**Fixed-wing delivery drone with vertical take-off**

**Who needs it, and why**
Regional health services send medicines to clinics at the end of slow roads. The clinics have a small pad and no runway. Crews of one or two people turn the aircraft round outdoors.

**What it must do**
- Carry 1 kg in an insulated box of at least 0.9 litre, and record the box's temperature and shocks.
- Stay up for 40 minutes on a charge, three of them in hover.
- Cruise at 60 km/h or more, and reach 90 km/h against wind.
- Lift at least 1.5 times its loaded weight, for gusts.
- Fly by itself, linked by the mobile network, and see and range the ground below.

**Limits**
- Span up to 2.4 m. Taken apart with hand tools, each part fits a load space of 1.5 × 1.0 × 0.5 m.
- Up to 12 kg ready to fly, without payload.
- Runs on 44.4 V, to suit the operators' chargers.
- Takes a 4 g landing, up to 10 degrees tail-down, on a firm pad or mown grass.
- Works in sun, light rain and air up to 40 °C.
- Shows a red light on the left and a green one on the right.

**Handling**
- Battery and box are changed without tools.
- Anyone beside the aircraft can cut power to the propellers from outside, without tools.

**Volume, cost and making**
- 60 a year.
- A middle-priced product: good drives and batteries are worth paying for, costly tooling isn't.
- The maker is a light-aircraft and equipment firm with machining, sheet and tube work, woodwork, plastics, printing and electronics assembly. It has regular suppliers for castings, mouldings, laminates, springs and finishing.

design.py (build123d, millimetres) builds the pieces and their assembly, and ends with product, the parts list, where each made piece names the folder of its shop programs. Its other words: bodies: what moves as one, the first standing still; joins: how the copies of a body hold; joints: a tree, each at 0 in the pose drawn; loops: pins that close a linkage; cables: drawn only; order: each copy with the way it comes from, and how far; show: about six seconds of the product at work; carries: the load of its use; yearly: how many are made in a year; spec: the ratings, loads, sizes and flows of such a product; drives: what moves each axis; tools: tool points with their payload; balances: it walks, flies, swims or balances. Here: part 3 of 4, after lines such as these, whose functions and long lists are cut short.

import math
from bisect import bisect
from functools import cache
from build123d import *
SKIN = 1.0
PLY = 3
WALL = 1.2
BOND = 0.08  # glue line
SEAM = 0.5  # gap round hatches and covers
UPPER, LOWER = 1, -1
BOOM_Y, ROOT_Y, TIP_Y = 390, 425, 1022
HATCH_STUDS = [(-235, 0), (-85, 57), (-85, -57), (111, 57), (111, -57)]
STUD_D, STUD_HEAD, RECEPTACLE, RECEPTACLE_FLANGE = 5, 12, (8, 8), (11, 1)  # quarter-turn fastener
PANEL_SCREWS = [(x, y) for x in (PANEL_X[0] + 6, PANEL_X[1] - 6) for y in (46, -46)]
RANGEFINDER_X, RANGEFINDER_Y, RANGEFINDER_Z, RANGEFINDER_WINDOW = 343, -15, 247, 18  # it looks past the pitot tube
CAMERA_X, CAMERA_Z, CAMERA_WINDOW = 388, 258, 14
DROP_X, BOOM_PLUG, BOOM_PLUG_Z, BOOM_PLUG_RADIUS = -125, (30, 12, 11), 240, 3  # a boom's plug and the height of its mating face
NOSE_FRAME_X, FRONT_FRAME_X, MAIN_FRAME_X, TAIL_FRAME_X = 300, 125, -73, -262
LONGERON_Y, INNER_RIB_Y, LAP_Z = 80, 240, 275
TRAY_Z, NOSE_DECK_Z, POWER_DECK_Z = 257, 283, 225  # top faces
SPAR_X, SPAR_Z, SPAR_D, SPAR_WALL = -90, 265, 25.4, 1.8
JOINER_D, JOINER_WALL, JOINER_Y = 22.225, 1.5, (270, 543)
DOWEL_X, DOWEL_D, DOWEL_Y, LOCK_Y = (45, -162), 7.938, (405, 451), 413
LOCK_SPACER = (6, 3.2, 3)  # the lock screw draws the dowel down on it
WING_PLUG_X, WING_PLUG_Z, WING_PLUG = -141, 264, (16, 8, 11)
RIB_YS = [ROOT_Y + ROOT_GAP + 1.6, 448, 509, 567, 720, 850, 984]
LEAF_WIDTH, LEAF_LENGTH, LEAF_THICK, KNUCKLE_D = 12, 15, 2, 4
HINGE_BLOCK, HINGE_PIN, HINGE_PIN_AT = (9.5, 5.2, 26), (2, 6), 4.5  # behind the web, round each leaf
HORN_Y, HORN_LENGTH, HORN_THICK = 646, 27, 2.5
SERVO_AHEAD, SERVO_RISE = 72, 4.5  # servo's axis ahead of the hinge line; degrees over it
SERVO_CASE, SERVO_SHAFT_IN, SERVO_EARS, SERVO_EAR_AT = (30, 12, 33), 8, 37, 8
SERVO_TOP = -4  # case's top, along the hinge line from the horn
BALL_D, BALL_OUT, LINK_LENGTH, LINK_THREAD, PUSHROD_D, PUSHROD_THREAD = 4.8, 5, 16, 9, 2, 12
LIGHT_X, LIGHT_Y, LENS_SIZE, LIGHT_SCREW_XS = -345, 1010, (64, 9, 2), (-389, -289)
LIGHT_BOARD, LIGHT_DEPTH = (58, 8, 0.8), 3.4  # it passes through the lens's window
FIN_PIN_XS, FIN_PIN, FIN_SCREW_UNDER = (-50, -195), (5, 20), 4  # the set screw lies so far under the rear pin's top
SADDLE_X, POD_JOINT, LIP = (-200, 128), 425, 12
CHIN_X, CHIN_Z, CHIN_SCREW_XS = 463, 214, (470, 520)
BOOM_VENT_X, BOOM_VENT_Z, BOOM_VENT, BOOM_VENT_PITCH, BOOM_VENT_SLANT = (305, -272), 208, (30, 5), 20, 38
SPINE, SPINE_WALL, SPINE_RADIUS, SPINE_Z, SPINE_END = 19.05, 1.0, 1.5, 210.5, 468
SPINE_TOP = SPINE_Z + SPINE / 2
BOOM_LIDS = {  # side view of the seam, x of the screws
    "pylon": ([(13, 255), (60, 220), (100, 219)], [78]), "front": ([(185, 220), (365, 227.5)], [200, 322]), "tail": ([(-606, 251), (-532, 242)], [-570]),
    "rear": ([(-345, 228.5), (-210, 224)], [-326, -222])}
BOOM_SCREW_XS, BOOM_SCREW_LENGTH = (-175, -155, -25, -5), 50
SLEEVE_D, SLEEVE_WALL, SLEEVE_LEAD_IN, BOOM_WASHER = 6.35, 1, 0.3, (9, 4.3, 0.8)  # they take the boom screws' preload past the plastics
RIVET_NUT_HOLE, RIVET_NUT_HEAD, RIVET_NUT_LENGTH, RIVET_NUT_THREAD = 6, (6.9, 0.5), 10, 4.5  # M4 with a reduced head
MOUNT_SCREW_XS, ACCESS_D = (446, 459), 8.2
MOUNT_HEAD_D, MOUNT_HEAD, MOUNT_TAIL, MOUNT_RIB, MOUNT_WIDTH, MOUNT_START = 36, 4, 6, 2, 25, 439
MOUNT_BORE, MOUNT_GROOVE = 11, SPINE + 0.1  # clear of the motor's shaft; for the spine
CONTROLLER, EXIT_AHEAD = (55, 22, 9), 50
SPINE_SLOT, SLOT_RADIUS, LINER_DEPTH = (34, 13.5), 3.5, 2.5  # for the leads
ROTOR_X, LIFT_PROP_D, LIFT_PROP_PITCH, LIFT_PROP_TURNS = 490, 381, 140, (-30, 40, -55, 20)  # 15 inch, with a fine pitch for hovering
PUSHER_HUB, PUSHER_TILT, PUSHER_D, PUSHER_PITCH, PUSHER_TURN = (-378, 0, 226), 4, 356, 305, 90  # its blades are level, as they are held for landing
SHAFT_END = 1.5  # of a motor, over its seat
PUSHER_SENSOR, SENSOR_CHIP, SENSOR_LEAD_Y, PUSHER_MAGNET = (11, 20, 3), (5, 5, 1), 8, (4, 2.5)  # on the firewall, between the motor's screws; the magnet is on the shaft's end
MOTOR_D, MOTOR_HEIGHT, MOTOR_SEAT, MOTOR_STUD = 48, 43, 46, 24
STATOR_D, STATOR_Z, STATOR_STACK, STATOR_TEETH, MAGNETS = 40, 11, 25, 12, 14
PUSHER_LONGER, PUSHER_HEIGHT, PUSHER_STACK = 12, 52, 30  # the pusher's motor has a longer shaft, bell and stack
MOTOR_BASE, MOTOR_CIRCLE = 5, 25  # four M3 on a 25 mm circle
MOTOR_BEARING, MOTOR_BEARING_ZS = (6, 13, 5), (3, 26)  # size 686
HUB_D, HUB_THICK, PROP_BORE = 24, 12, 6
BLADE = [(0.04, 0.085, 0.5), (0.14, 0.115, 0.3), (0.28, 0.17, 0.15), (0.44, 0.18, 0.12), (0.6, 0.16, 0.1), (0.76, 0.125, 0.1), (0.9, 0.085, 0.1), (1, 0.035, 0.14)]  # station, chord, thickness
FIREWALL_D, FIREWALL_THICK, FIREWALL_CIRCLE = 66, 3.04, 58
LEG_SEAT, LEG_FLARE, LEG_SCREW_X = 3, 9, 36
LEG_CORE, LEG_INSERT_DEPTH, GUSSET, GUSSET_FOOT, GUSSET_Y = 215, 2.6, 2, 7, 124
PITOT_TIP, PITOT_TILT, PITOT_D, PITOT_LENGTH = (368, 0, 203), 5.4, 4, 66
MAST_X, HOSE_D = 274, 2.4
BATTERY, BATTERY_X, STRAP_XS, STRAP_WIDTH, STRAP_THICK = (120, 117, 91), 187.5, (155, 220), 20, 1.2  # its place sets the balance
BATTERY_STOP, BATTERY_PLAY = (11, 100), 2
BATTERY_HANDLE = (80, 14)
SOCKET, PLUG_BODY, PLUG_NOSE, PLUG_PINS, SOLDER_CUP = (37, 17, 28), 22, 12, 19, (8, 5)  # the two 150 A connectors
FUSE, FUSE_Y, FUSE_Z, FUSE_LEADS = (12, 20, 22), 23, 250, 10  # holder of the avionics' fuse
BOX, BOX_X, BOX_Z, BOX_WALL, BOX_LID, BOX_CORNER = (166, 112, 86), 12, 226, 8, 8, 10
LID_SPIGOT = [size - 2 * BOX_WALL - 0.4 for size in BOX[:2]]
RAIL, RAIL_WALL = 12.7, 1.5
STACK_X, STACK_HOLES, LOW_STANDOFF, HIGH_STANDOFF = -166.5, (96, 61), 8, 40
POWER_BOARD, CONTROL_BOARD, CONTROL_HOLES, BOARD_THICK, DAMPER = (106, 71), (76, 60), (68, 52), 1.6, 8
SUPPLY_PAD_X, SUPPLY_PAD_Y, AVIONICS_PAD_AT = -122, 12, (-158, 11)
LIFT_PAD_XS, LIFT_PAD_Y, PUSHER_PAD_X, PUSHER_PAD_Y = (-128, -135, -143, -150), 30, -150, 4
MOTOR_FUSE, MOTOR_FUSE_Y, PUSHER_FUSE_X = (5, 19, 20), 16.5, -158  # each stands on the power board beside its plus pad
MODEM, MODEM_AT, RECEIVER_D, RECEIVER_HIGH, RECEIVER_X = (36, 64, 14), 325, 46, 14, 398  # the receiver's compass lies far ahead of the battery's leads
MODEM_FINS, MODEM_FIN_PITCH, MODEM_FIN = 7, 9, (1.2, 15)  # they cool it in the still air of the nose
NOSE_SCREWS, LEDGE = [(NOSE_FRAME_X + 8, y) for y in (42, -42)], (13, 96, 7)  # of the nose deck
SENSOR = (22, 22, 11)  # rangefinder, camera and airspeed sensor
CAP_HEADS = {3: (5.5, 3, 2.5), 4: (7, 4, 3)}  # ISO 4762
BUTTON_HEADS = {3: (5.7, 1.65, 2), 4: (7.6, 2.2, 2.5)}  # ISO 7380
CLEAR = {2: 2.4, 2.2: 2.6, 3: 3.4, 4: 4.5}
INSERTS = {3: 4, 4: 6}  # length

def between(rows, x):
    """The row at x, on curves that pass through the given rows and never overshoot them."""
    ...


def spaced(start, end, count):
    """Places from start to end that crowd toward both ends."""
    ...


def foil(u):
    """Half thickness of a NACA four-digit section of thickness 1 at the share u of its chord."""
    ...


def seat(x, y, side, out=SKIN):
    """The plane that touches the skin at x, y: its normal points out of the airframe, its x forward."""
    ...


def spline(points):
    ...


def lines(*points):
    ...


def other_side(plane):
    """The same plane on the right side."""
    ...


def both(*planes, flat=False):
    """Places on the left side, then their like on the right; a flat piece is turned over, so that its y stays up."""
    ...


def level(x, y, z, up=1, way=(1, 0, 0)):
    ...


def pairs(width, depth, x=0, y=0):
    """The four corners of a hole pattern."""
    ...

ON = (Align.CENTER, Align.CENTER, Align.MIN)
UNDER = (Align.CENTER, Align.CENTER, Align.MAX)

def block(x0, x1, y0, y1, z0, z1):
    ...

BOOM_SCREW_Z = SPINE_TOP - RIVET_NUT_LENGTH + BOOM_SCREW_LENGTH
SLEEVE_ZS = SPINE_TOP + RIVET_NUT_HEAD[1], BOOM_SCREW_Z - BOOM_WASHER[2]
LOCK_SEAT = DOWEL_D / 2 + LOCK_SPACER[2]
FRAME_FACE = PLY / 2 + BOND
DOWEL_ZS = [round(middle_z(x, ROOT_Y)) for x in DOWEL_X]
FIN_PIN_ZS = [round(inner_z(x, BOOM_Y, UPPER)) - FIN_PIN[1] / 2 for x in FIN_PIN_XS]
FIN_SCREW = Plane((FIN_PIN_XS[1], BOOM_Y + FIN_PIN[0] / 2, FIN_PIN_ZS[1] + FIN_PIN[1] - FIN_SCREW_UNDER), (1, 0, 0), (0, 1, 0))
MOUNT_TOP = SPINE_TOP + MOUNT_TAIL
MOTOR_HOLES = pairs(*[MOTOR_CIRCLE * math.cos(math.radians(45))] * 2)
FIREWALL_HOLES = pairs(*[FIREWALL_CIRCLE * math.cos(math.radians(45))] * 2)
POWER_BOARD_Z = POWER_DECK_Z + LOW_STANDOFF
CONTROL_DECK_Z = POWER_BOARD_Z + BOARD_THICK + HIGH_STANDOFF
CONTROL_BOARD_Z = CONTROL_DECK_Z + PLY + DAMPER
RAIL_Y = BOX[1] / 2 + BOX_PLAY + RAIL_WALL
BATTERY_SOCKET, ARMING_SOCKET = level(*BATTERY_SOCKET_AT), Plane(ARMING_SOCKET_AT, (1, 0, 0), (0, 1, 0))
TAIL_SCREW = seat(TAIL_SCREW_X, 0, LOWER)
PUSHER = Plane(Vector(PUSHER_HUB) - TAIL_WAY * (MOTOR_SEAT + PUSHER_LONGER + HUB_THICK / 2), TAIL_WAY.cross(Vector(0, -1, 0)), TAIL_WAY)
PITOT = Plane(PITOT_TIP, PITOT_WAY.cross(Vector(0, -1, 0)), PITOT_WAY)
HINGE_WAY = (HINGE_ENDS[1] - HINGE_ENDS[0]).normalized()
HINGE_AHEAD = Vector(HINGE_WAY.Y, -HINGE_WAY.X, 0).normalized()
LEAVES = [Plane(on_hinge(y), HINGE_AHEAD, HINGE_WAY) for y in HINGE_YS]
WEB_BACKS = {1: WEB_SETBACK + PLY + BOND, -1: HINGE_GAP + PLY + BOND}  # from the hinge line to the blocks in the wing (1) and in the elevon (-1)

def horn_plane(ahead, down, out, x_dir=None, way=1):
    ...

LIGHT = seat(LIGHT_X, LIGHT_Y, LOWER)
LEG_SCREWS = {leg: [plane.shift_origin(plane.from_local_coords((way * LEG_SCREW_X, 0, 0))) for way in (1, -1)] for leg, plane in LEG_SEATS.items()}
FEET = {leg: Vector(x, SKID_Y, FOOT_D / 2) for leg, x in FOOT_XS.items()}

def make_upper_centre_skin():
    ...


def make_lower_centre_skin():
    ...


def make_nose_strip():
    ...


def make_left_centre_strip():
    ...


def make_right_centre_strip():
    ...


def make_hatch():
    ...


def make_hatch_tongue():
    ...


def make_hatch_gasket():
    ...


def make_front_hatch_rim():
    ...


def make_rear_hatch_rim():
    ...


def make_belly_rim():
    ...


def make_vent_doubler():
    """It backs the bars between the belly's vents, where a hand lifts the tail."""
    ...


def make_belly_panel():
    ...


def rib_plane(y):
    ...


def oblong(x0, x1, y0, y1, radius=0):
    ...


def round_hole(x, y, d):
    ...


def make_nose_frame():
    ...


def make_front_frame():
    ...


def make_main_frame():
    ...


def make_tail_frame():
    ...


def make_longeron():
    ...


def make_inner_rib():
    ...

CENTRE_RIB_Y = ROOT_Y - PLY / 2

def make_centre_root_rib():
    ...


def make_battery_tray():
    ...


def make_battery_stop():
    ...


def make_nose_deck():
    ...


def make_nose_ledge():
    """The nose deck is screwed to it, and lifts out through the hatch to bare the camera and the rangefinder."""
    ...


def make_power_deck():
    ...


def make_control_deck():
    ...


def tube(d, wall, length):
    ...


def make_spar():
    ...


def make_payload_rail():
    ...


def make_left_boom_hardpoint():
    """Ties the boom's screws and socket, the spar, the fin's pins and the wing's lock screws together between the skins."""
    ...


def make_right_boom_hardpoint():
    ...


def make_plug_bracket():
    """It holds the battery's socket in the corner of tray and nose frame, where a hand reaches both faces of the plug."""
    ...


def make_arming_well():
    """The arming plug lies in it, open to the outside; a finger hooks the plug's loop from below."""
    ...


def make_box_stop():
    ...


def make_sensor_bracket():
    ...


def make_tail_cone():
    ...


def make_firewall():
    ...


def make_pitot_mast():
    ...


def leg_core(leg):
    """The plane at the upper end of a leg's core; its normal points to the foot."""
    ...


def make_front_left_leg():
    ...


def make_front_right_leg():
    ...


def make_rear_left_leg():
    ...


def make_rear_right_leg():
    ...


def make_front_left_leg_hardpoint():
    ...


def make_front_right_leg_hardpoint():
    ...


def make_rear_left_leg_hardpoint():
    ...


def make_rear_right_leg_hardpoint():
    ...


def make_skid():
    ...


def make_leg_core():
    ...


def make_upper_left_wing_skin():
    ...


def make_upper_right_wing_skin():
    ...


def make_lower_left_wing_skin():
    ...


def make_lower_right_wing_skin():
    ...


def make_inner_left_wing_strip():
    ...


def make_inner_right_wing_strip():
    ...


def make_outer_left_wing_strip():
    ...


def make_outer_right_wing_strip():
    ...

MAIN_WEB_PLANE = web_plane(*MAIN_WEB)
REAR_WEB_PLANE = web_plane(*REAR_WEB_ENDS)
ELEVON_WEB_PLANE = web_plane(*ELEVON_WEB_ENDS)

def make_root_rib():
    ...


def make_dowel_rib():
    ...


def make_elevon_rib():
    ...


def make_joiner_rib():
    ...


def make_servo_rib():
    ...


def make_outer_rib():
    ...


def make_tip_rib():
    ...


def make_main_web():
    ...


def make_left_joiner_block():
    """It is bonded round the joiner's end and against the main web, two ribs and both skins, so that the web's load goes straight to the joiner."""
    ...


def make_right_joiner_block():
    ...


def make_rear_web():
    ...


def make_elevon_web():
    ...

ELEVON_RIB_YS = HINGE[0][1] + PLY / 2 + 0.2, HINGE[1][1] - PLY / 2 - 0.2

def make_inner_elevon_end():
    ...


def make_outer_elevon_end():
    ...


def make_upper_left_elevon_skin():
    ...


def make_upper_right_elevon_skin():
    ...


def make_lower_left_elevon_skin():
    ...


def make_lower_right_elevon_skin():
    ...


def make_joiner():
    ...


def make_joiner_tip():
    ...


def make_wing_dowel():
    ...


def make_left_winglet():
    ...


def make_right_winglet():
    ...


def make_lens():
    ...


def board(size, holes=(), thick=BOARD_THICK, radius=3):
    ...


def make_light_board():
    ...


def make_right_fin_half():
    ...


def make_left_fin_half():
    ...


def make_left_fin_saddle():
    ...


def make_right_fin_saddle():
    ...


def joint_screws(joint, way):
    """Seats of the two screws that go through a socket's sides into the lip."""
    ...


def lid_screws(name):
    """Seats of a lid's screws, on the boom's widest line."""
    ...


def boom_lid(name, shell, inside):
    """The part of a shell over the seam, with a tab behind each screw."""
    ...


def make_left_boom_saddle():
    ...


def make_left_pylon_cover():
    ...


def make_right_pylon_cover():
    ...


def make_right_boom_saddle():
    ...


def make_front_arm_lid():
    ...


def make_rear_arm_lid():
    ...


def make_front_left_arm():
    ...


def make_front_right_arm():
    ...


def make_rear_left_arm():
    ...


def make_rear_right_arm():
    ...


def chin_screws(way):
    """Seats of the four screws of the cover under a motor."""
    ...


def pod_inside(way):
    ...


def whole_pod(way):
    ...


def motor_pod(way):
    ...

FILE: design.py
def chin_cover(way):
    with BuildPart() as cover:
        add(whole_pod(way))
        add(block(way * CHIN_X, way * 700, -40, 40, 0, CHIN_Z), mode=Mode.INTERSECT)
        with Locations(*chin_screws(way)):
            Cylinder(2.4, 30, align=ON, mode=Mode.SUBTRACT)
            Cylinder(CLEAR[2.2] / 2, 3, align=UNDER, mode=Mode.SUBTRACT)
    return cover.part


def make_front_motor_pod():
    return motor_pod(1)


def make_rear_motor_pod():
    return motor_pod(-1)


def make_rear_pod_lid():
    return boom_lid("tail", whole_pod(-1), pod_inside(-1))


def make_front_chin_cover():
    return chin_cover(1)


def make_rear_chin_cover():
    return chin_cover(-1)


SPINE_SLOT_XS = sorted([DROP_X, *[x - math.copysign(EXIT_AHEAD, x) for x in BOOM_VENT_X]])
MOUNT_HOLES = [way * x for way in (1, -1) for x in MOUNT_SCREW_XS]


def make_spine():
    with BuildPart() as spine:
        with BuildSketch(Plane.YZ):
            RectangleRounded(SPINE, SPINE, SPINE_RADIUS)
            RectangleRounded(SPINE - 2 * SPINE_WALL, SPINE - 2 * SPINE_WALL, SPINE_RADIUS - SPINE_WALL, mode=Mode.SUBTRACT)
        extrude(amount=SPINE_END, both=True)
        with BuildSketch():
            with Locations(*[(x, 0) for x in SPINE_SLOT_XS]):
                RectangleRounded(*SPINE_SLOT, SLOT_RADIUS)
            for xs, d in ((BOOM_SCREW_XS, RIVET_NUT_HOLE), (MOUNT_HOLES, CLEAR[4])):
                with Locations(*[(x, 0) for x in xs]):
                    Circle(d / 2)
        extrude(amount=SPINE, mode=Mode.SUBTRACT)
        with Locations(*[(x, 0) for x in MOUNT_HOLES]):
            Cylinder(ACCESS_D / 2, SPINE, align=UNDER, mode=Mode.SUBTRACT)
    return spine.part


def make_slot_liner():
    """A grommet that keeps the leads off a slot's edge; it lies flush, so that the shells slide over it."""
    with BuildPart() as liner:
        with BuildSketch():
            for inset, mode in ((BOND, Mode.ADD), (BOND + WALL, Mode.SUBTRACT)):
                RectangleRounded(*[size - 2 * inset for size in SPINE_SLOT], SLOT_RADIUS - inset, mode=mode)
        extrude(amount=-LINER_DEPTH)
        fillet(liner.faces().sort_by(Axis.Z)[0].inner_wires()[0].edges() + liner.faces().sort_by(Axis.Z)[-1].inner_wires()[0].edges(), 0.4)
    return liner.part


SLEEVE_LENGTH = SLEEVE_ZS[1] - SLEEVE_ZS[0]


def make_boom_sleeve():
    with BuildPart() as sleeve:
        add(tube(SLEEVE_D, SLEEVE_WALL, SLEEVE_LENGTH))
        chamfer(sleeve.edges().filter_by(GeomType.CIRCLE).group_by(SortBy.RADIUS)[-1], SLEEVE_LEAD_IN)
    return sleeve.part


def mount_outline():
    with BuildSketch() as outline:
        Circle(MOUNT_HEAD_D / 2)
        Rectangle(ROTOR_X - MOUNT_START, MOUNT_WIDTH, align=(Align.MAX, Align.CENTER))
        fillet([v for v in outline.vertices() if abs(v.Y) > 1], 4)
    return outline.sketch


MOUNT_STEP = SPINE_END - ROTOR_X


def make_motor_mount():
    """Its origin is the middle of the motor's seat; the spine lies in the groove under its tail."""
    with BuildPart() as mount:
        extrude(mount_outline(), MOUNT_TAIL + MOUNT_RIB, dir=(0, 0, -1))
        add(block(MOUNT_STEP, 30, -30, 30, -20, -MOUNT_HEAD), mode=Mode.SUBTRACT)
        add(block(-60, 0, -MOUNT_GROOVE / 2, MOUNT_GROOVE / 2, -20, -MOUNT_TAIL), mode=Mode.SUBTRACT)
        Cylinder(MOUNT_BORE / 2, 20, mode=Mode.SUBTRACT)
        with Locations(*MOTOR_HOLES):
            Cylinder(CLEAR[3] / 2, 20, mode=Mode.SUBTRACT)
        with Locations(*[(x - ROTOR_X, 0) for x in MOUNT_SCREW_XS]):
            Cylinder(2, 20, mode=Mode.SUBTRACT)  # M4
    return mount.part


# ---------------------------------------------------------------- Cool box

def make_cool_box():
    long, wide, high = BOX
    with BuildPart() as box:
        with BuildSketch():
            RectangleRounded(long, wide, BOX_CORNER)
        extrude(amount=high)
        with BuildSketch(Plane.XY.offset(BOX_WALL)):
            RectangleRounded(long - 2 * BOX_WALL, wide - 2 * BOX_WALL, BOX_CORNER)
        extrude(amount=high, mode=Mode.SUBTRACT)
    return box.part


def make_cool_box_lid():
    long, wide, _ = BOX
    with BuildPart() as lid:
        with BuildSketch():
            RectangleRounded(long, wide, BOX_CORNER)
        extrude(amount=BOX_LID)
        with BuildSketch():
            RectangleRounded(*LID_SPIGOT, BOX_CORNER)
        extrude(amount=-BOX_LID / 2)
    return lid.part


SUPPLY_PADS = [(SUPPLY_PAD_X - STACK_X, side * SUPPLY_PAD_Y) for side in (-1, 1)]  # plus, then minus
MOTOR_PADS = [*[(x - STACK_X, side * LIFT_PAD_Y) for side in (1, -1) for x in LIFT_PAD_XS], *[(PUSHER_PAD_X - STACK_X, side * PUSHER_PAD_Y) for side in (-1, 1)]]
AVIONICS_PAD = AVIONICS_PAD_AT[0] - STACK_X, AVIONICS_PAD_AT[1]
MOTOR_FUSES = [*[(x - STACK_X, side * MOTOR_FUSE_Y) for side in (1, -1) for x in LIFT_PAD_XS[::2]], (PUSHER_FUSE_X - STACK_X, -MOTOR_FUSE_Y)]


def make_power_board():
    with BuildPart() as bare:
        add(board(POWER_BOARD, pairs(*STACK_HOLES)))
        for pads, d in ((SUPPLY_PADS, 4.4), (MOTOR_PADS, 2.85), ([AVIONICS_PAD], 1.15)):
            with Locations(*pads):
                Hole(d / 2)  # for the wires
    return bare.part


def make_flight_controller():
    return board(CONTROL_BOARD, pairs(*CONTROL_HOLES))


# ---------------------------------------------------------------- Bought units

def make_motor_base(longer=0):
    (bore, outer, wide), upper = MOTOR_BEARING, MOTOR_BEARING_ZS[1] + longer
    with BuildPart() as base:
        with BuildSketch():
            Circle(MOTOR_D / 2 - 3)
            with Locations((0, MOTOR_D / 2), (0, -MOTOR_D / 2), (MOTOR_D / 2, 0)):
                Circle(9, mode=Mode.SUBTRACT)
        extrude(amount=MOTOR_BASE)
        Cylinder(outer / 2 + 2, upper + wide, align=ON)  # bearing tube
        add(block(-MOTOR_D / 2 + 1, -15, -5.5, 5.5, 1, MOTOR_BASE + 0.5))  # the three leads leave here
        Cylinder(outer / 2 - 1, upper, align=ON, mode=Mode.SUBTRACT)
        Cylinder(outer / 2, MOTOR_BEARING_ZS[0] + wide, align=ON, mode=Mode.SUBTRACT)
        with Locations((0, 0, upper)):
            Cylinder(outer / 2, wide, align=ON, mode=Mode.SUBTRACT)
        with Locations(*MOTOR_HOLES):
            Cylinder(1.5, MOTOR_BASE, align=ON, mode=Mode.SUBTRACT)
    return base.part


def make_motor_stator(stack=STATOR_STACK):
    with BuildPart() as stator:
        with BuildSketch(Plane.XY.offset(STATOR_Z)):
            Circle(STATOR_D / 2)
            Circle(STATOR_D / 2 - 1.5, mode=Mode.SUBTRACT)
            with PolarLocations(STATOR_D / 2, STATOR_TEETH, 180 / STATOR_TEETH):
                Rectangle(5, 2, mode=Mode.SUBTRACT)
            with PolarLocations(15, STATOR_TEETH):
                Rectangle(8, 3)
            Circle(11.5)
            Circle(MOTOR_BEARING[1] / 2 + 2, mode=Mode.SUBTRACT)
        extrude(amount=stack)
        with Locations((0, 0, STATOR_Z + stack / 2)), PolarLocations(15, STATOR_TEETH):
            Box(6, 5.8, stack + 6)  # coils
    return stator.part


def make_motor_bearing():
    bore, outer, wide = MOTOR_BEARING
    with BuildPart() as bearing:
        Cylinder(outer / 2, wide, align=ON)
        Cylinder(bore / 2 + 0.02, wide, align=ON, mode=Mode.SUBTRACT)
    return bearing.part


def make_motor_bell(longer=0, top=MOTOR_HEIGHT, stack=STATOR_STACK):
    radius, skirt = MOTOR_D / 2, MOTOR_BASE + 1.5
    shoulder, hub = (size + longer for size in (MOTOR_BEARING_ZS[1] + MOTOR_BEARING[2] + 0.1, MOTOR_SEAT))
    with BuildPart() as bell:
        with BuildSketch(Plane.XZ):
            Polygon((0, SHAFT_END), (4.5, SHAFT_END), (4.5, MOTOR_BEARING_ZS[0] - 0.1), (3, MOTOR_BEARING_ZS[0] - 0.1),  # circlip
                    (3, shoulder), (4.5, shoulder), (4.5, top - 3), (radius - 5, top - 3), (radius - 1.6, top - 6), (radius - 1.6, skirt), (radius, skirt), (radius, top - 4),
                    (radius - 4, top), (12, top), (10, hub), (PROP_BORE / 2, hub),
                    (PROP_BORE / 2, hub + MOTOR_STUD - 0.6), (PROP_BORE / 2 - 0.6, hub + MOTOR_STUD), (0, hub + MOTOR_STUD), align=None)
        revolve(axis=Axis.Z)
        with Locations((0, 0, STATOR_Z + stack / 2)), PolarLocations(STATOR_D / 2 + 1.5, MAGNETS):
            Box(2.3, 7.4, stack)  # magnets
        with Locations((0, 0, top)), PolarLocations(15.5, 6):
            Cylinder(2.9, 8, mode=Mode.SUBTRACT)  # cooling holes
    return bell.part


@cache
def propeller(d, pitch, hand, slim=1):
    """Two blades along x, for thrust toward +z when it turns anticlockwise (hand 1) or clockwise (-1)."""
    sections = []
    for station in spaced(BLADE[0][0], 1, 13):
        share, thick = between(BLADE, station)
        r, long = station * d / 2, share * d / 2 * slim
        angle = min(math.degrees(math.atan2(pitch, 2 * math.pi * r)), 32 * min(station / 0.25, 1) - 4)
        sides = [[Vector(r, hand * long * (0.45 - u), long * (0.14 * u * (1 - u) + side * (thick * foil(u) + 0.25 * u / long))).rotate(Axis.X, hand * angle)
                  for u in spaced(0, 1, 8)] for side in (1, -1)]
        sections.append(Wire([spline(sides[0]), *lines(sides[0][-1], sides[1][-1]), spline(sides[1][::-1])]))
    with BuildPart() as prop:
        Cylinder(HUB_D / 2, HUB_THICK)
        with PolarLocations(0, 2):
            add(Solid.make_loft(sections))
        Cylinder(PROP_BORE / 2 + 0.02, HUB_THICK, mode=Mode.SUBTRACT)
    return prop.part


def make_anticlockwise_propeller():
    return propeller(LIFT_PROP_D, LIFT_PROP_PITCH, 1)


def make_clockwise_propeller():
    return propeller(LIFT_PROP_D, LIFT_PROP_PITCH, -1)


def make_pusher_propeller():
    with BuildPart() as prop:
        add(mirror(propeller(PUSHER_D, PUSHER_PITCH, 1, 0.95), Plane.XY, mode=Mode.PRIVATE))
    return prop.part


def case(size, radius=2):
    with BuildPart() as unit:
        with BuildSketch():
            RectangleRounded(*size[:2], radius)
        extrude(amount=size[2])
    return unit.part


def make_motor_controller():
    long, wide, high = CONTROLLER
    with BuildPart() as controller:
        add(case(CONTROLLER))
        with Locations((6, 0, high)), GridLocations(0, 3.6, 1, 5):
            Box(long - 20, 2, 5, mode=Mode.SUBTRACT)  # between the heat sink's fins
    return controller.part


def make_pusher_sensor():
    """Its origin is the middle of its seat on the firewall; the chip looks through the bore at the magnet."""
    with BuildPart() as sensor:
        Box(*PUSHER_SENSOR, align=UNDER)
        Box(*SENSOR_CHIP, align=ON)
    return sensor.part


def make_pusher_magnet():
    d, high = PUSHER_MAGNET
    with BuildPart() as magnet:
        Cylinder(d / 2, high, align=UNDER)
    return magnet.part


def make_servo_case():
    """Its origin is the output's axis, on the case's top; the ears lie along x."""
    long, thick, high = SERVO_CASE
    with BuildPart() as servo:
        with Locations((SERVO_SHAFT_IN - long / 2, 0)):
            Box(long, thick, high, align=UNDER)
            with Locations((0, 0, -SERVO_EAR_AT)):
                Box(SERVO_EARS + 6, thick - 4, 2, align=ON)
                with GridLocations(SERVO_EARS, 0, 2, 1):
                    Cylinder(CLEAR[2.2] / 2, 6, mode=Mode.SUBTRACT)
        Cylinder(2.53, 8, align=UNDER, mode=Mode.SUBTRACT)
    return servo.part


def make_servo_output():
    """Splined shaft with the arm screwed to it; the arm points along x."""
    with BuildPart() as output:
        with BuildSketch(Plane.XY.offset(-SERVO_TOP)):
            Polygon((0, -4), (HORN_LENGTH, -3), (HORN_LENGTH, 3), (0, 4), align=None)
            Circle(4.5)
            with Locations((HORN_LENGTH, 0)):
                Circle(3.2)
                Circle(1.1, mode=Mode.SUBTRACT)
        extrude(amount=HORN_THICK / 2, both=True)
        with Locations((0, 0, 0.1)):
            Cylinder(4, -SERVO_TOP, align=ON)
        with Locations((0, 0, -7.9)):
            Cylinder(2.5, 15, align=ON)
    return output.part


def make_ball_stud():
    """Its origin is the ball's middle; the M2 stud points to -z."""
    with BuildPart() as stud:
        Sphere(BALL_D / 2, arc_size2=70)
        Cylinder(1.3, BALL_OUT - HORN_THICK / 2, align=UNDER)
        with Locations((0, 0, HORN_THICK / 2 - BALL_OUT)):
            Cylinder(2.3, 1.2, align=ON)
            Cylinder(1, HORN_THICK + 2.5, align=UNDER)
    return stud.part


def make_ball_link():
    with BuildPart() as link:
        Cylinder(4, 3)
        with Locations(Plane.YZ.offset(3)):
            Cylinder(2.1, LINK_LENGTH - 3, align=ON)
        Sphere(BALL_D / 2 + 0.03, mode=Mode.SUBTRACT)
        with Locations(Plane.YZ.offset(LINK_LENGTH)):
            Cylinder(PUSHROD_D / 2, LINK_THREAD, align=UNDER, mode=Mode.SUBTRACT)
    return link.part


def hinge_leaf(way, knuckles):
    with BuildPart() as leaf:
        add(block(way * (KNUCKLE_D / 2 + 0.3), way * LEAF_LENGTH, -LEAF_THICK / 2, LEAF_THICK / 2, -LEAF_WIDTH / 2, LEAF_WIDTH / 2))
        for start, end in knuckles:
            add(block(0, way * KNUCKLE_D, -LEAF_THICK / 2, LEAF_THICK / 2, start, end))
            with Locations((0, 0, start)):
                Cylinder(KNUCKLE_D / 2, end - start, align=ON)
        with Locations(Plane.XZ.shift_origin((way * (WEB_BACKS[way] + HINGE_PIN_AT), 0, 0))):
            Cylinder(HINGE_PIN[0] / 2 + BOND, HINGE_PIN[1], mode=Mode.SUBTRACT)
    return leaf.part


def make_hinge_fork():
    with BuildPart() as fork:
        add(hinge_leaf(1, [(-LEAF_WIDTH / 2, -2.6), (2.6, LEAF_WIDTH / 2)]))
        Cylinder(0.8, LEAF_WIDTH - 1)  # pin
    return fork.part


def make_hinge_eye():
    with BuildPart() as eye:
        add(hinge_leaf(-1, [(-2.5, 2.5)]))
        Cylinder(0.84, LEAF_WIDTH, mode=Mode.SUBTRACT)
    return eye.part


def make_wing_socket():
    """Its origin is on the mating face; six contacts, and a key at one end."""
    wide, high, deep = WING_PLUG
    with BuildPart() as shell:
        Box(wide, high, deep, align=UNDER)
        with GridLocations(3.5, 3, 3, 2), Locations((-1.5, 0)):
            Cylinder(0.6, 6, align=UNDER, mode=Mode.SUBTRACT)
        with Locations((5.5, 0)):
            Box(2.2, 4.2, 6, align=UNDER, mode=Mode.SUBTRACT)
    return shell.part


def make_wing_plug():
    wide, high, deep = WING_PLUG
    with BuildPart() as shell:
        Box(wide, high, deep, align=ON)
        with GridLocations(3.5, 3, 3, 2), Locations((-1.5, 0)):
            Cylinder(0.6, 5, align=UNDER)
        with Locations((5.5, 0)):
            Box(2, 4, 5, align=UNDER)
    return shell.part


def boom_contacts(grow=0):
    """Four power and four signal contacts; they are set off the middle, so the halves mate one way round only."""
    with BuildSketch() as contacts:
        with Locations((-3, 0)), GridLocations(5, 0, 4, 1):
            Circle(1.5 + grow)
        with Locations((10, 0)), GridLocations(2.5, 2.5, 2, 2):
            Circle(0.5 + grow)
    return contacts.sketch


def make_boom_socket():
    """Its origin is on the mating face."""
    with BuildPart() as shell:
        add(case(BOOM_PLUG, BOOM_PLUG_RADIUS))
        extrude(boom_contacts(0.02), 7, dir=(0, 0, 1), mode=Mode.SUBTRACT)
    return shell.part


def make_boom_plug():
    with BuildPart() as shell:
        with Locations((0, 0, -BOOM_PLUG[2])):
            add(case(BOOM_PLUG, BOOM_PLUG_RADIUS))
        extrude(boom_contacts(), 6, dir=(0, 0, 1))
    return shell.part


def plug_nose(tight=0):
    """The keyed nose of a power plug: one end is round."""
    with BuildSketch() as nose:
        Rectangle(SOCKET[0] - 3, SOCKET[1] - 3 + tight)
        fillet(nose.vertices().group_by(Axis.X)[-1], 6)
    return nose.sketch


def make_power_socket():
    with BuildPart() as shell:
        Box(*SOCKET, align=ON)
        extrude(Pos(0, 0, SOCKET[2]) * plug_nose(), PLUG_NOSE + SEAM, dir=(0, 0, -1), mode=Mode.SUBTRACT)
        with GridLocations(PLUG_PINS, 0, 2, 1):
            Cylinder(SOLDER_CUP[0] / 2, SOLDER_CUP[1], align=UNDER)
    return shell.part


def make_battery_plug():
    with BuildPart() as plug:
        Box(*SOCKET[:2], PLUG_BODY, align=ON)
        extrude(plug_nose(0.04), PLUG_NOSE, dir=(0, 0, -1))
    return plug.part


def make_arming_plug():
    with BuildPart() as plug:
        add(make_battery_plug())
        with BuildSketch(Plane.XZ):
            with Locations((0, PLUG_BODY + 12)):
                RectangleRounded(31, 31, 10)
                RectangleRounded(23, 23, 6, mode=Mode.SUBTRACT)
        extrude(amount=2.5, both=True)  # finger loop
    return plug.part


def make_avionics_fuse():
    return case(FUSE)


def make_motor_fuse():
    """A blade fuse in its clips, drawn as one block."""
    return case(MOTOR_FUSE, 1)


def make_battery():
    wide, high = BATTERY_HANDLE
    with BuildPart() as pack:
        Box(*BATTERY, align=ON)
        fillet(pack.edges().filter_by(Axis.X), 4)
        with BuildSketch(Plane.YZ):
            with Locations((0, BATTERY[2])):
                SlotOverall(wide, 2 * high)
                SlotOverall(wide - 2 * STRAP_THICK, 2 * (high - STRAP_THICK), mode=Mode.SUBTRACT)
        extrude(amount=STRAP_WIDTH / 2, both=True)  # webbing handle
    return pack.part


def make_hatch_stud():
    """Its cam and the retainer that keeps it in the hatch aren't drawn"""
    with BuildPart() as stud:
        Cylinder(STUD_HEAD / 2, 1.2, align=ON)
        with BuildSketch(Plane.XZ):
            RectangleRounded(STUD_HEAD - 1, 6, 1, align=(Align.CENTER, Align.MIN))
        extrude(amount=0.9, both=True)  # wing
        Cylinder(STUD_D / 2, RECEPTACLE[1] + 1, align=UNDER)
        chamfer(stud.faces().sort_by(Axis.Z)[0].edges(), 0.8)
    return stud.part


def make_hatch_receptacle():
    """Its flange bears under the rim's boss against the stud's pull; the spring clip inside isn't drawn"""
    with BuildPart() as receptacle:
        Cylinder(RECEPTACLE[0] / 2, RECEPTACLE[1], align=UNDER)
        with Locations((0, 0, -RECEPTACLE[1])):
            Cylinder(RECEPTACLE_FLANGE[0] / 2, RECEPTACLE_FLANGE[1], align=UNDER)
        Hole(STUD_D / 2)
    return receptacle.part


def strap(wide, bottom, top, radius):
    """A webbing loop about x, drawn tight round what is so wide and reaches from bottom to top."""
    with BuildPart() as loop:
        with BuildSketch(Plane.YZ):
            add(oblong(-wide / 2 - STRAP_THICK, wide / 2 + STRAP_THICK, bottom - STRAP_THICK, top + STRAP_THICK, radius))
            add(oblong(-wide / 2, wide / 2, bottom, top), mode=Mode.SUBTRACT)
        extrude(amount=STRAP_WIDTH / 2, both=True)
    return loop.part


def make_battery_strap():
    return strap(BATTERY[1], -PLY, BATTERY[2], STRAP_THICK)


def make_box_strap():
    return strap(2 * RAIL_Y, -RAIL_WALL, BOX[2] + BOX_LID, STRAP_THICK)


def make_data_logger():
    return case((50, 30, 9), 4)


def make_modem():
    with BuildPart() as modem:
        add(case(MODEM, 3))
        with Locations((0, 0, MODEM[2])), GridLocations(0, MODEM_FIN_PITCH, 1, MODEM_FINS):
            Box(MODEM[0], *MODEM_FIN, align=ON)
    return modem.part


def make_satellite_receiver():
    with BuildPart() as puck:
        Cylinder(RECEIVER_D / 2, RECEIVER_HIGH, align=ON)
        fillet(puck.edges().sort_by(Axis.Z)[-1], 5)
    return puck.part


def looking_down(window, reach):
    with BuildPart() as unit:
        add(case(SENSOR))
        Cylinder(window / 2 - 2, reach, align=UNDER)  # lens barrel
    return unit.part

def make_rangefinder():
    return looking_down(RANGEFINDER_WINDOW, 9)


def make_camera():
    return looking_down(CAMERA_WINDOW, 8)


def make_airspeed_sensor():
    with BuildPart() as unit:
        add(case(SENSOR))
        with Locations((0, 0, SENSOR[2])), GridLocations(0, HOSE_D + 0.6, 1, 2):
            Cylinder(HOSE_D / 2, 4, align=ON)  # ports
    return unit.part


def make_pitot_tube():
    with BuildPart() as probe:
        Cylinder(PITOT_D / 2, PITOT_LENGTH, align=ON)
        fillet(probe.edges().sort_by(Axis.Z)[0], 1.2)
        Cylinder(0.6, 10, align=ON, mode=Mode.SUBTRACT)  # ram air
        with Locations(Plane.XZ.shift_origin((0, 0, 20))):
            Cylinder(0.4, PITOT_D, mode=Mode.SUBTRACT)  # still air
        with Locations((0, 0, PITOT_LENGTH)), GridLocations(0, 2.6, 1, 2):
            Cylinder(0.65, 3, align=ON)  # a spigot for each hose
    return probe.part


# ---------------------------------------------------------------- Standard parts

def hexagon(flats):
    with BuildSketch() as outline:
        RegularPolygon(flats / 2, 6, major_radius=False)
    return outline.sketch


def cap_screw(d, length):
    head, high, key = CAP_HEADS[d]
    with BuildPart() as screw:
        Cylinder(head / 2, high, align=ON)
        chamfer(screw.edges().sort_by(Axis.Z)[-1], d / 10)
        Cylinder(d / 2, length, align=UNDER)
        extrude(Pos(0, 0, high) * hexagon(key), high * 0.55, dir=(0, 0, -1), mode=Mode.SUBTRACT)
    return screw.part


def domed_screw(d, length, head, high, tip):
    with BuildPart() as screw:
        with BuildSketch(Plane.XZ):
            with BuildLine():
                Polyline((head * 0.25, high), (0, high), (0, -length), (tip / 2, -length), (d / 2, d - tip - length), (d / 2, 0), (head / 2, 0), (head / 2, high * 0.2))
                SagittaArc((head / 2, high * 0.2), (head * 0.25, high), -high * 0.12)
            make_face()
        revolve(axis=Axis.Z)
    return screw.part


def button_screw(d, length):
    head, high, key = BUTTON_HEADS[d]
    with BuildPart() as screw:
        add(domed_screw(d, length, head, high, d - 0.5))
        extrude(Pos(0, 0, high) * hexagon(key), high * 0.6, dir=(0, 0, -1), mode=Mode.SUBTRACT)
    return screw.part


def make_set_screw():
    with BuildPart() as screw:
        Cylinder(1.5, 5, align=UNDER)
        chamfer(screw.edges().sort_by(Axis.Z)[0], 0.35)
        extrude(hexagon(1.5), 2, dir=(0, 0, -1), mode=Mode.SUBTRACT)
    return screw.part


def make_tapping_screw():
    with BuildPart() as screw:
        add(domed_screw(2.2, 6.5, 4.2, 1.8, 0.5))
        with Locations((0, 0, 1.8)), PolarLocations(0, 2, 0, 180):
            Box(2, 0.5, 2, mode=Mode.SUBTRACT)
    return screw.part


def ring(outer, bore, high, align=ON):
    with BuildPart() as part:
        Cylinder(outer / 2, high, align=align)
        Cylinder(bore / 2, high, align=align, mode=Mode.SUBTRACT)
    return part.part


def insert(d):
    return ring(d + 1, d, INSERTS[d], UNDER)


def nut(d, flats, high, collar=0):
    with BuildPart() as part:
        extrude(hexagon(flats), high)
        if collar:
            Cylinder(flats * 0.46, high + collar, align=ON)
        Cylinder(d / 2, high + collar, align=ON, mode=Mode.SUBTRACT)
    return part.part


def dowel_pin(d, length):
    with BuildPart() as pin:
        Cylinder(d / 2, length, align=ON)
        chamfer(pin.edges().filter_by(GeomType.CIRCLE), d / 10)
    return pin.part


def make_lock_spacer():
    outer, bore, long = LOCK_SPACER
    with BuildPart() as spacer:
        Cylinder(outer / 2, long, align=ON)
        chamfer(spacer.edges().filter_by(GeomType.CIRCLE), 0.2)
        Cylinder(bore / 2, long, align=ON, mode=Mode.SUBTRACT)
        chamfer(spacer.edges().filter_by(GeomType.CIRCLE).sort_by(SortBy.RADIUS)[:2], 0.15)
    return spacer.part


def make_rivet_nut():
    """Drawn before it is set; the head's underside is at z = 0."""
    head, high = RIVET_NUT_HEAD
    with BuildPart() as rivet:
        Cylinder(head / 2, high, align=ON)
        Cylinder(RIVET_NUT_HOLE / 2 - 0.05, RIVET_NUT_LENGTH, align=UNDER)
        chamfer(rivet.faces().sort_by(Axis.Z)[0].edges(), 0.4)
        Cylinder(2, 3 * RIVET_NUT_LENGTH, mode=Mode.SUBTRACT)
        with Locations((0, 0, RIVET_NUT_THREAD - RIVET_NUT_LENGTH)):
            Cylinder(2.35, RIVET_NUT_LENGTH, align=ON, mode=Mode.SUBTRACT)  # the neck that folds
    return rivet.part


def stud_post(outline, high, stud, deep):
    """A post with an M3 stud below and an M3 thread above."""
    with BuildPart() as post:
        extrude(outline, high)
        Cylinder(1.5, stud, align=UNDER)
        with Locations((0, 0, high)):
            Cylinder(1.5, deep, align=UNDER, mode=Mode.SUBTRACT)
    return post.part


def make_high_standoff():
    return stud_post(hexagon(5.5), HIGH_STANDOFF, 6, 8)


def make_damper():
    return stud_post(round_hole(0, 0, DAMPER), DAMPER, 8, 4)


# ---------------------------------------------------------------- Assembly: copy 1 is on the left, copy 2 on the right

def copies(piece, places):
    return [Location(place) * piece for place in places]


def on_booms(*planes):
    """Places in a boom's own coordinates, on the left boom and then on the right."""
    return [Plane(plane.origin + Vector(0, side * BOOM_Y, 0), plane.x_dir, plane.z_dir) for side in (1, -1) for plane in planes]


def across(plane, places, z=0, way=1):
    """Places on a plane, so far over it, that look along its normal or against it."""
    return [Plane(plane.from_local_coords((x, y, z)), plane.x_dir, plane.z_dir * way) for x, y in places]


def along_y(x, y, z, x_dir=(1, 0, 0)):
    return Plane((x, y, z), x_dir, (0, 1, 0))


ROTORS = {"front right": (1, -1), "front left": (1, 1), "rear left": (-1, 1), "rear right": (-1, -1)}  # the first and third turn anticlockwise
MOTOR_SEATS = [*[level(way * ROTOR_X, side * BOOM_Y, MOUNT_TOP, way=(way, 0, 0)) for way, side in ROTORS.values()], PUSHER]
BELLS = [Plane(plane.origin, plane.x_dir.rotate(Axis((0, 0, 0), plane.z_dir), turn), plane.z_dir) for plane, turn in zip(MOTOR_SEATS, (*LIFT_PROP_TURNS, PUSHER_TURN))]
HUBS = [bell.offset(MOTOR_SEAT + longer + HUB_THICK / 2) for bell, longer in zip(BELLS, (0, 0, 0, 0, PUSHER_LONGER))]
PUSHER_CONTROLLER_X = TAIL_FRAME_X + 7 + CONTROLLER[0] / 2
CONTROLLERS = [*[level(BOOM_VENT_X[way < 0], side * BOOM_Y, SPINE_TOP + BOND / 4, way=(way, 0, 0)) for way, side in ROTORS.values()],
               level(PUSHER_CONTROLLER_X, 0, POWER_DECK_Z - PLY, -1, (-1, 0, 0))]
BOOM_JOINTS = [(SADDLE_X[1], -1), (SADDLE_X[0], 1), (POD_JOINT, 1), (-POD_JOINT, -1)]
LID_SCREWS = [screw for name in BOOM_LIDS for screw in lid_screws(name)]
STACK, FUSE_X = level(STACK_X, 0, 0), FRONT_FRAME_X - FRAME_FACE - FUSE[0] / 2
STUDS = [seat(x, y, UPPER) for x, y in HATCH_STUDS]
LOCKS = both(*[level(x, LOCK_Y, z - LOCK_SEAT, -1) for x, z in zip(DOWEL_X, DOWEL_ZS)])
HINGE_BLOCKS = [Plane(leaf.origin + HINGE_AHEAD * way * back, HINGE_AHEAD * way, HINGE_WAY * way) for way, back in WEB_BACKS.items() for leaf in LEAVES]  # the wing's, then the elevon's
HINGE_PINS = [Plane(cleat.from_local_coords((HINGE_PIN_AT, HINGE_PIN[1] / 2, 0)), cleat.x_dir, -cleat.y_dir) for cleat in HINGE_BLOCKS]
SERVO = horn_plane(SERVO_AHEAD, 0, SERVO_TOP)
BALL_AHEADS = SERVO_AHEAD, 0
LEG_SCREW_SEATS = [*LEG_SCREWS["front"], *LEG_SCREWS["rear"]]
BOOMS = on_booms(Plane.XY)

if __name__ == "__main__":
    tapping_screw, small_insert, short_screw = make_tapping_screw(), insert(3), button_screw(3, 6)
    assembly = Compound(children=[
        Location() * make_lower_centre_skin(),  # Lower centre skin-1
        Location() * make_upper_centre_skin(),  # Upper centre skin-1
        Location() * make_nose_strip(),  # Nose strip-1
        Location() * make_left_centre_strip(),  # Left centre strip-1
        Location() * make_right_centre_strip(),  # Right centre strip-1
        Location() * make_hatch(),  # Hatch-1
        Location() * make_hatch_tongue(),  # Hatch tongue-1
        Location() * make_front_hatch_rim(),  # Front hatch rim-1
        Location() * make_rear_hatch_rim(),  # Rear hatch rim-1
        Location() * make_hatch_gasket(),  # Hatch gasket-1
        *copies(make_hatch_receptacle(), [stud.offset(-SKIN - 0.6) for stud in STUDS]),  # Hatch receptacle
        *copies(make_hatch_stud(), STUDS),  # Hatch stud
        Location() * make_belly_rim(),  # Belly rim-1
        Location() * make_vent_doubler(),  # Vent doubler-1
        Location() * make_belly_panel(),  # Belly panel-1
        *copies(small_insert, [seat(x, y, LOWER, -0.6) for x, y in PANEL_SCREWS]),  # Panel insert
        *copies(short_screw, [seat(x, y, LOWER) for x, y in PANEL_SCREWS]),  # Panel screw
        Location(Plane.YZ.offset(NOSE_FRAME_X)) * make_nose_frame(),  # Nose frame-1
        Location(Plane.YZ.offset(FRONT_FRAME_X)) * make_front_frame(),  # Front frame-1
        Location(Plane.YZ.offset(MAIN_FRAME_X)) * make_main_frame(),  # Main frame-1
        Location(Plane.YZ.offset(TAIL_FRAME_X)) * make_tail_frame(),  # Tail frame-1
        *copies(make_longeron(), both(rib_plane(LONGERON_Y), flat=True)),  # Longeron
        *copies(make_inner_rib(), both(rib_plane(INNER_RIB_Y), flat=True)),  # Inner rib
        *copies(make_centre_root_rib(), both(rib_plane(CENTRE_RIB_Y), flat=True)),  # Centre root rib
        Pos(0, 0, TRAY_Z - PLY / 2) * make_battery_tray(),  # Battery tray-1
        Pos(0, 0, NOSE_DECK_Z - PLY / 2) * make_nose_deck(),  # Nose deck-1
        Location() * make_nose_ledge(),  # Nose ledge-1
        *copies(small_insert, across(Plane.XY, NOSE_SCREWS, NOSE_DECK_Z - PLY)),  # Ledge insert
        *copies(button_screw(3, 8), across(Plane.XY, NOSE_SCREWS, NOSE_DECK_Z)),  # Ledge screw
        Pos(0, 0, POWER_DECK_Z - PLY / 2) * make_power_deck(),  # Power deck-1
        Location(along_y(SPAR_X, -ROOT_Y, SPAR_Z)) * make_spar(),  # Spar-1
        *copies(make_payload_rail(), [Plane((x + way * PLY / 2, way * RAIL_Y, BOX_Z - RAIL_WALL), (0, -way, 0), (-way, 0, 0)) for x, way in ((FRONT_FRAME_X, 1), (MAIN_FRAME_X, -1))]),  # Payload rail
        Location() * make_left_boom_hardpoint(),  # Left boom hardpoint-1
        Location() * make_right_boom_hardpoint(),  # Right boom hardpoint-1
        Location() * make_tail_cone(),  # Tail cone-1
        Location(TAIL_SCREW) * tapping_screw,  # Tail screw-1
        Location(PUSHER.offset(-FIREWALL_THICK)) * make_firewall(),  # Firewall-1
        *copies(small_insert, across(PUSHER, FIREWALL_HOLES, -FIREWALL_THICK)),  # Firewall insert
        *copies(cap_screw(3, 8), across(PUSHER, FIREWALL_HOLES)),  # Firewall screw
        Location() * make_pitot_mast(),  # Pitot mast-1
        Location(PITOT) * make_pitot_tube(),  # Pitot tube-1
        Location(level(MAST_X, 0, TRAY_Z + SENSOR[2], -1)) * make_airspeed_sensor(),  # Airspeed sensor-1
        Location() * make_sensor_bracket(),  # Sensor bracket-1
        Pos(RANGEFINDER_X, RANGEFINDER_Y, RANGEFINDER_Z) * make_rangefinder(),  # Rangefinder-1
        Pos(CAMERA_X, 0, CAMERA_Z) * make_camera(),  # Camera-1
        Pos(MODEM_AT, 0, NOSE_DECK_Z) * make_modem(),  # Modem-1
        Pos(RECEIVER_X, 0, NOSE_DECK_Z) * make_satellite_receiver(),  # Satellite receiver-1

        Pos(BATTERY_X, 0, TRAY_Z) * make_battery(),  # Battery-1
        *copies(make_battery_strap(), [level(x, 0, TRAY_Z) for x in STRAP_XS]),  # Battery strap
        Pos(BATTERY_X + BATTERY[0] / 2 + BATTERY_PLAY, 0, TRAY_Z + PLY / 2) * make_battery_stop(),  # Battery stop-1
        Location() * make_plug_bracket(),  # Plug bracket-1
        Location() * make_arming_well(),  # Arming well-1
        *copies(make_power_socket(), [BATTERY_SOCKET, ARMING_SOCKET]),  # Power socket
        Location(BATTERY_SOCKET.offset(SOCKET[2])) * make_battery_plug(),  # Battery plug-1
        Location(ARMING_SOCKET.offset(SOCKET[2])) * make_arming_plug(),  # Arming plug-1
        Pos(FUSE_X, FUSE_Y, FUSE_Z) * make_avionics_fuse(),  # Avionics fuse-1
        *copies(short_screw, across(STACK, pairs(*STACK_HOLES), POWER_DECK_Z - PLY, -1)),  # Deck screw
        *copies(nut(3, 5.5, LOW_STANDOFF), across(STACK, pairs(*STACK_HOLES), POWER_DECK_Z)),  # Low standoff
        Location(STACK.offset(POWER_BOARD_Z)) * make_power_board(),  # Power board-1
        *copies(make_motor_fuse(), across(STACK, MOTOR_FUSES, POWER_BOARD_Z + BOARD_THICK)),  # Motor fuse
        *copies(make_high_standoff(), across(STACK, pairs(*STACK_HOLES), POWER_BOARD_Z + BOARD_THICK)),  # High standoff
        Location(STACK.offset(CONTROL_DECK_Z + PLY / 2)) * make_control_deck(),  # Control deck-1
        *copies(button_screw(3, 8), across(STACK, pairs(*STACK_HOLES), CONTROL_DECK_Z + PLY)),  # Stack screw
        *copies(make_damper(), across(STACK, pairs(*CONTROL_HOLES), CONTROL_DECK_Z + PLY)),  # Damper
        *copies(nut(3, 5.5, 2.4, 1.6), across(STACK, pairs(*CONTROL_HOLES), CONTROL_DECK_Z, -1)),  # Damper nut
        Location(STACK.offset(CONTROL_BOARD_Z)) * make_flight_controller(),  # Flight controller-1
        *copies(button_screw(3, 5), across(STACK, pairs(*CONTROL_HOLES), CONTROL_BOARD_Z + BOARD_THICK)),  # Board screw
        Pos(BOX_X, 0, BOX_Z) * make_cool_box(),  # Cool box-1
        Pos(BOX_X, 0, BOX_Z + BOX[2]) * make_cool_box_lid(),  # Cool box lid-1
        Pos(BOX_X + 35, 0, BOX_Z + BOX_WALL) * make_data_logger(),  # Data logger-1
        Pos(BOX_X, 0, BOX_Z) * make_box_strap(),  # Box strap-1
        Location() * make_box_stop(),  # Box stop-1

        Location() * make_front_left_leg(),  # Front left leg-1
        Location() * make_rear_left_leg(),  # Rear left leg-1
        Location() * make_front_right_leg(),  # Front right leg-1
        Location() * make_rear_right_leg(),  # Rear right leg-1
        Location() * make_front_left_leg_hardpoint(),  # Front left leg hardpoint-1
        Location() * make_rear_left_leg_hardpoint(),  # Rear left leg hardpoint-1
        Location() * make_front_right_leg_hardpoint(),  # Front right leg hardpoint-1
        Location() * make_rear_right_leg_hardpoint(),  # Rear right leg hardpoint-1
        *copies(make_leg_core(), both(leg_core("front"), leg_core("rear"))),  # Leg core
        *copies(make_skid(), both(Plane(FEET["rear"] + Vector(2, 0, 0), (0, 0, 1), (1, 0, 0)))),  # Skid
        *copies(insert(4), both(*[screw.offset(-LEG_INSERT_DEPTH) for screw in LEG_SCREW_SEATS])),  # Leg insert
        *copies(button_screw(4, 12), both(*[screw.offset(LEG_SEAT) for screw in LEG_SCREW_SEATS])),  # Leg screw

        *copies(make_spine(), on_booms(level(0, 0, SPINE_Z))),  # Spine
        *copies(make_rivet_nut(), on_booms(*[level(x, 0, SPINE_TOP) for x in BOOM_SCREW_XS])),  # Rivet nut
        *copies(make_slot_liner(), on_booms(*[level(x, 0, SPINE_TOP) for x in SPINE_SLOT_XS])),  # Slot liner
        *copies(make_boom_sleeve(), on_booms(*[level(x, 0, SLEEVE_ZS[0]) for x in BOOM_SCREW_XS])),  # Boom sleeve
        *copies(ring(*BOOM_WASHER), on_booms(*[level(x, 0, SLEEVE_ZS[1]) for x in BOOM_SCREW_XS])),  # Boom washer
        *copies(cap_screw(4, BOOM_SCREW_LENGTH), on_booms(*[level(x, 0, BOOM_SCREW_Z) for x in BOOM_SCREW_XS])),  # Boom screw
        *copies(make_boom_socket(), on_booms(level(DROP_X, 0, BOOM_PLUG_Z))),  # Boom socket
        *copies(make_boom_plug(), on_booms(level(DROP_X, 0, BOOM_PLUG_Z))),  # Boom plug
        Location(BOOMS[0]) * make_left_boom_saddle(),  # Left boom saddle-1
        Location(BOOMS[1]) * make_right_boom_saddle(),  # Right boom saddle-1
        Location(BOOMS[0]) * make_front_left_arm(),  # Front left arm-1
        Location(BOOMS[1]) * make_front_right_arm(),  # Front right arm-1
        Location(BOOMS[0]) * make_rear_left_arm(),  # Rear left arm-1
        Location(BOOMS[1]) * make_rear_right_arm(),  # Rear right arm-1
        *copies(make_front_motor_pod(), BOOMS),  # Front motor pod
        *copies(make_rear_motor_pod(), BOOMS),  # Rear motor pod
        *copies(make_front_chin_cover(), BOOMS),  # Front chin cover
        *copies(make_rear_chin_cover(), BOOMS),  # Rear chin cover
        Location(BOOMS[0]) * make_left_pylon_cover(),  # Left pylon cover-1
        Location(BOOMS[1]) * make_right_pylon_cover(),  # Right pylon cover-1
        *copies(make_front_arm_lid(), BOOMS),  # Front arm lid
        *copies(make_rear_arm_lid(), BOOMS),  # Rear arm lid
        *copies(make_rear_pod_lid(), BOOMS),  # Rear pod lid
        *copies(tapping_screw, on_booms(*LID_SCREWS)),  # Lid screw
        *copies(tapping_screw, on_booms(*[screw for joint in BOOM_JOINTS for screw in joint_screws(*joint)])),  # Shell screw
        *copies(tapping_screw, on_booms(*chin_screws(1), *chin_screws(-1))),  # Chin screw
        *copies(make_motor_mount(), MOTOR_SEATS[:4]),  # Motor mount
        *copies(button_screw(4, 6), [screw for motor in MOTOR_SEATS[:4] for screw in across(motor, [(x - ROTOR_X, 0) for x in MOUNT_SCREW_XS], -MOUNT_TAIL - SPINE_WALL, -1)]),  # Mount screw

        *copies(make_motor_controller(), CONTROLLERS[:4]),  # Motor controller
        Location(CONTROLLERS[4]) * make_motor_controller(),  # Pusher controller-1
        *copies(make_motor_base(), MOTOR_SEATS[:4]),  # Motor base
        *copies(make_motor_stator(), MOTOR_SEATS[:4]),  # Motor stator
        *copies(make_motor_bearing(), [motor.offset(z) for motor in MOTOR_SEATS[:4] for z in MOTOR_BEARING_ZS]),  # Motor bearing
        *copies(make_motor_bell(), BELLS[:4]),  # Motor bell
        Location(PUSHER) * make_motor_base(PUSHER_LONGER),  # Pusher base-1
        Location(PUSHER) * make_motor_stator(PUSHER_STACK),  # Pusher stator-1
        *copies(make_motor_bearing(), [PUSHER.offset(z + longer) for z, longer in zip(MOTOR_BEARING_ZS, (0, PUSHER_LONGER))]),  # Pusher bearing
        Location(BELLS[4]) * make_motor_bell(PUSHER_LONGER, PUSHER_HEIGHT, PUSHER_STACK),  # Pusher bell-1
        Location(PUSHER.offset(SHAFT_END)) * make_pusher_magnet(),  # Pusher magnet-1
        Location(PUSHER.offset(-FIREWALL_THICK)) * make_pusher_sensor(),  # Pusher sensor-1
        *copies(cap_screw(3, 8), [screw for motor, plate in zip(MOTOR_SEATS, [MOUNT_HEAD] * 4 + [FIREWALL_THICK]) for screw in across(motor, MOTOR_HOLES, -plate, -1)]),  # Motor screw
        *copies(make_anticlockwise_propeller(), HUBS[0:4:2]),  # Anticlockwise propeller
        *copies(make_clockwise_propeller(), HUBS[1:4:2]),  # Clockwise propeller
        Location(HUBS[4]) * make_pusher_propeller(),  # Pusher propeller-1
        *copies(ring(12, 6.4, 1.6), [hub.offset(HUB_THICK / 2) for hub in HUBS]),  # Propeller washer
        *copies(nut(6, 10, 5.2, 1.8), [hub.offset(HUB_THICK / 2 + 1.6) for hub in HUBS]),  # Propeller nut

        Location() * make_left_fin_saddle(),  # Left fin saddle-1
        Location() * make_right_fin_saddle(),  # Right fin saddle-1
        *copies(make_left_fin_half(), on_booms(Plane.XZ)),  # Left fin half
        *copies(make_right_fin_half(), on_booms(Plane.XZ)),  # Right fin half
        *copies(dowel_pin(*FIN_PIN), on_booms(*[level(x, 0, z) for x, z in zip(FIN_PIN_XS, FIN_PIN_ZS)])),  # Fin pin
        *copies(small_insert, both(FIN_SCREW.offset(5))),  # Fin insert
        *copies(make_set_screw(), both(FIN_SCREW.offset(5))),  # Fin screw

        Location() * make_lower_left_wing_skin(),  # Lower left wing skin-1
        Location() * make_upper_left_wing_skin(),  # Upper left wing skin-1
        Location() * make_lower_right_wing_skin(),  # Lower right wing skin-1
        Location() * make_upper_right_wing_skin(),  # Upper right wing skin-1
        Location() * make_inner_left_wing_strip(),  # Inner left wing strip-1
        Location() * make_outer_left_wing_strip(),  # Outer left wing strip-1
        Location() * make_inner_right_wing_strip(),  # Inner right wing strip-1
        Location() * make_outer_right_wing_strip(),  # Outer right wing strip-1
        *copies(make_root_rib(), both(rib_plane(RIB_YS[0]), flat=True)),  # Root rib
        *copies(make_dowel_rib(), both(rib_plane(RIB_YS[1]), flat=True)),  # Dowel rib
        *copies(make_elevon_rib(), both(rib_plane(RIB_YS[2]), flat=True)),  # Elevon rib
        *copies(make_joiner_rib(), both(rib_plane(RIB_YS[3]), flat=True)),  # Joiner rib
        *copies(make_servo_rib(), both(rib_plane(RIB_YS[4]), flat=True)),  # Servo rib
        *copies(make_outer_rib(), both(rib_plane(RIB_YS[5]), flat=True)),  # Outer rib
        *copies(make_tip_rib(), both(rib_plane(RIB_YS[6]), flat=True)),  # Tip rib
        *copies(make_main_web(), both(MAIN_WEB_PLANE, flat=True)),  # Main web
        *copies(make_rear_web(), both(REAR_WEB_PLANE, flat=True)),  # Rear web
        *copies(make_joiner(), both(along_y(SPAR_X, JOINER_Y[0], SPAR_Z))),  # Joiner
        *copies(make_joiner_tip(), both(along_y(SPAR_X, JOINER_Y[1], SPAR_Z))),  # Joiner tip

        Location() * make_left_joiner_block(),  # Left joiner block-1
        Location() * make_right_joiner_block(),  # Right joiner block-1
        *copies(make_wing_dowel(), both(*[along_y(x, DOWEL_Y[0], z, (0, 0, 1)) for x, z in zip(DOWEL_X, DOWEL_ZS)])),  # Wing dowel
        *copies(make_lock_spacer(), [lock.offset(-LOCK_SPACER[2]) for lock in LOCKS]),  # Lock spacer
        *copies(cap_screw(3, 10), LOCKS),  # Wing lock screw
        *copies(make_wing_socket(), both(along_y(WING_PLUG_X, ROOT_Y, WING_PLUG_Z))),  # Wing socket
        *copies(make_wing_plug(), both(along_y(WING_PLUG_X, ROOT_Y, WING_PLUG_Z))),  # Wing plug
        Location() * make_left_winglet(),  # Left winglet-1
        Location() * make_right_winglet(),  # Right winglet-1
        *copies(make_light_board(), both(LIGHT.offset(-LIGHT_DEPTH - LIGHT_BOARD[2]))),  # Light board
        Location(LIGHT.offset(-LENS_SIZE[2])) * make_lens(),  # Red lens-1
        Location(other_side(LIGHT.offset(-LENS_SIZE[2]))) * make_lens(),  # Green lens-1
        *copies(tapping_screw, both(*[seat(x, LIGHT_Y, LOWER) for x in LIGHT_SCREW_XS])),  # Winglet screw

        Location() * make_lower_left_elevon_skin(),  # Lower left elevon skin-1
        Location() * make_upper_left_elevon_skin(),  # Upper left elevon skin-1
        Location() * make_lower_right_elevon_skin(),  # Lower right elevon skin-1
        Location() * make_upper_right_elevon_skin(),  # Upper right elevon skin-1
        *copies(make_elevon_web(), both(ELEVON_WEB_PLANE, flat=True)),  # Elevon web
        *copies(make_inner_elevon_end(), both(rib_plane(ELEVON_RIB_YS[0]), flat=True)),  # Inner elevon end
        *copies(make_outer_elevon_end(), both(rib_plane(ELEVON_RIB_YS[1]), flat=True)),  # Outer elevon end
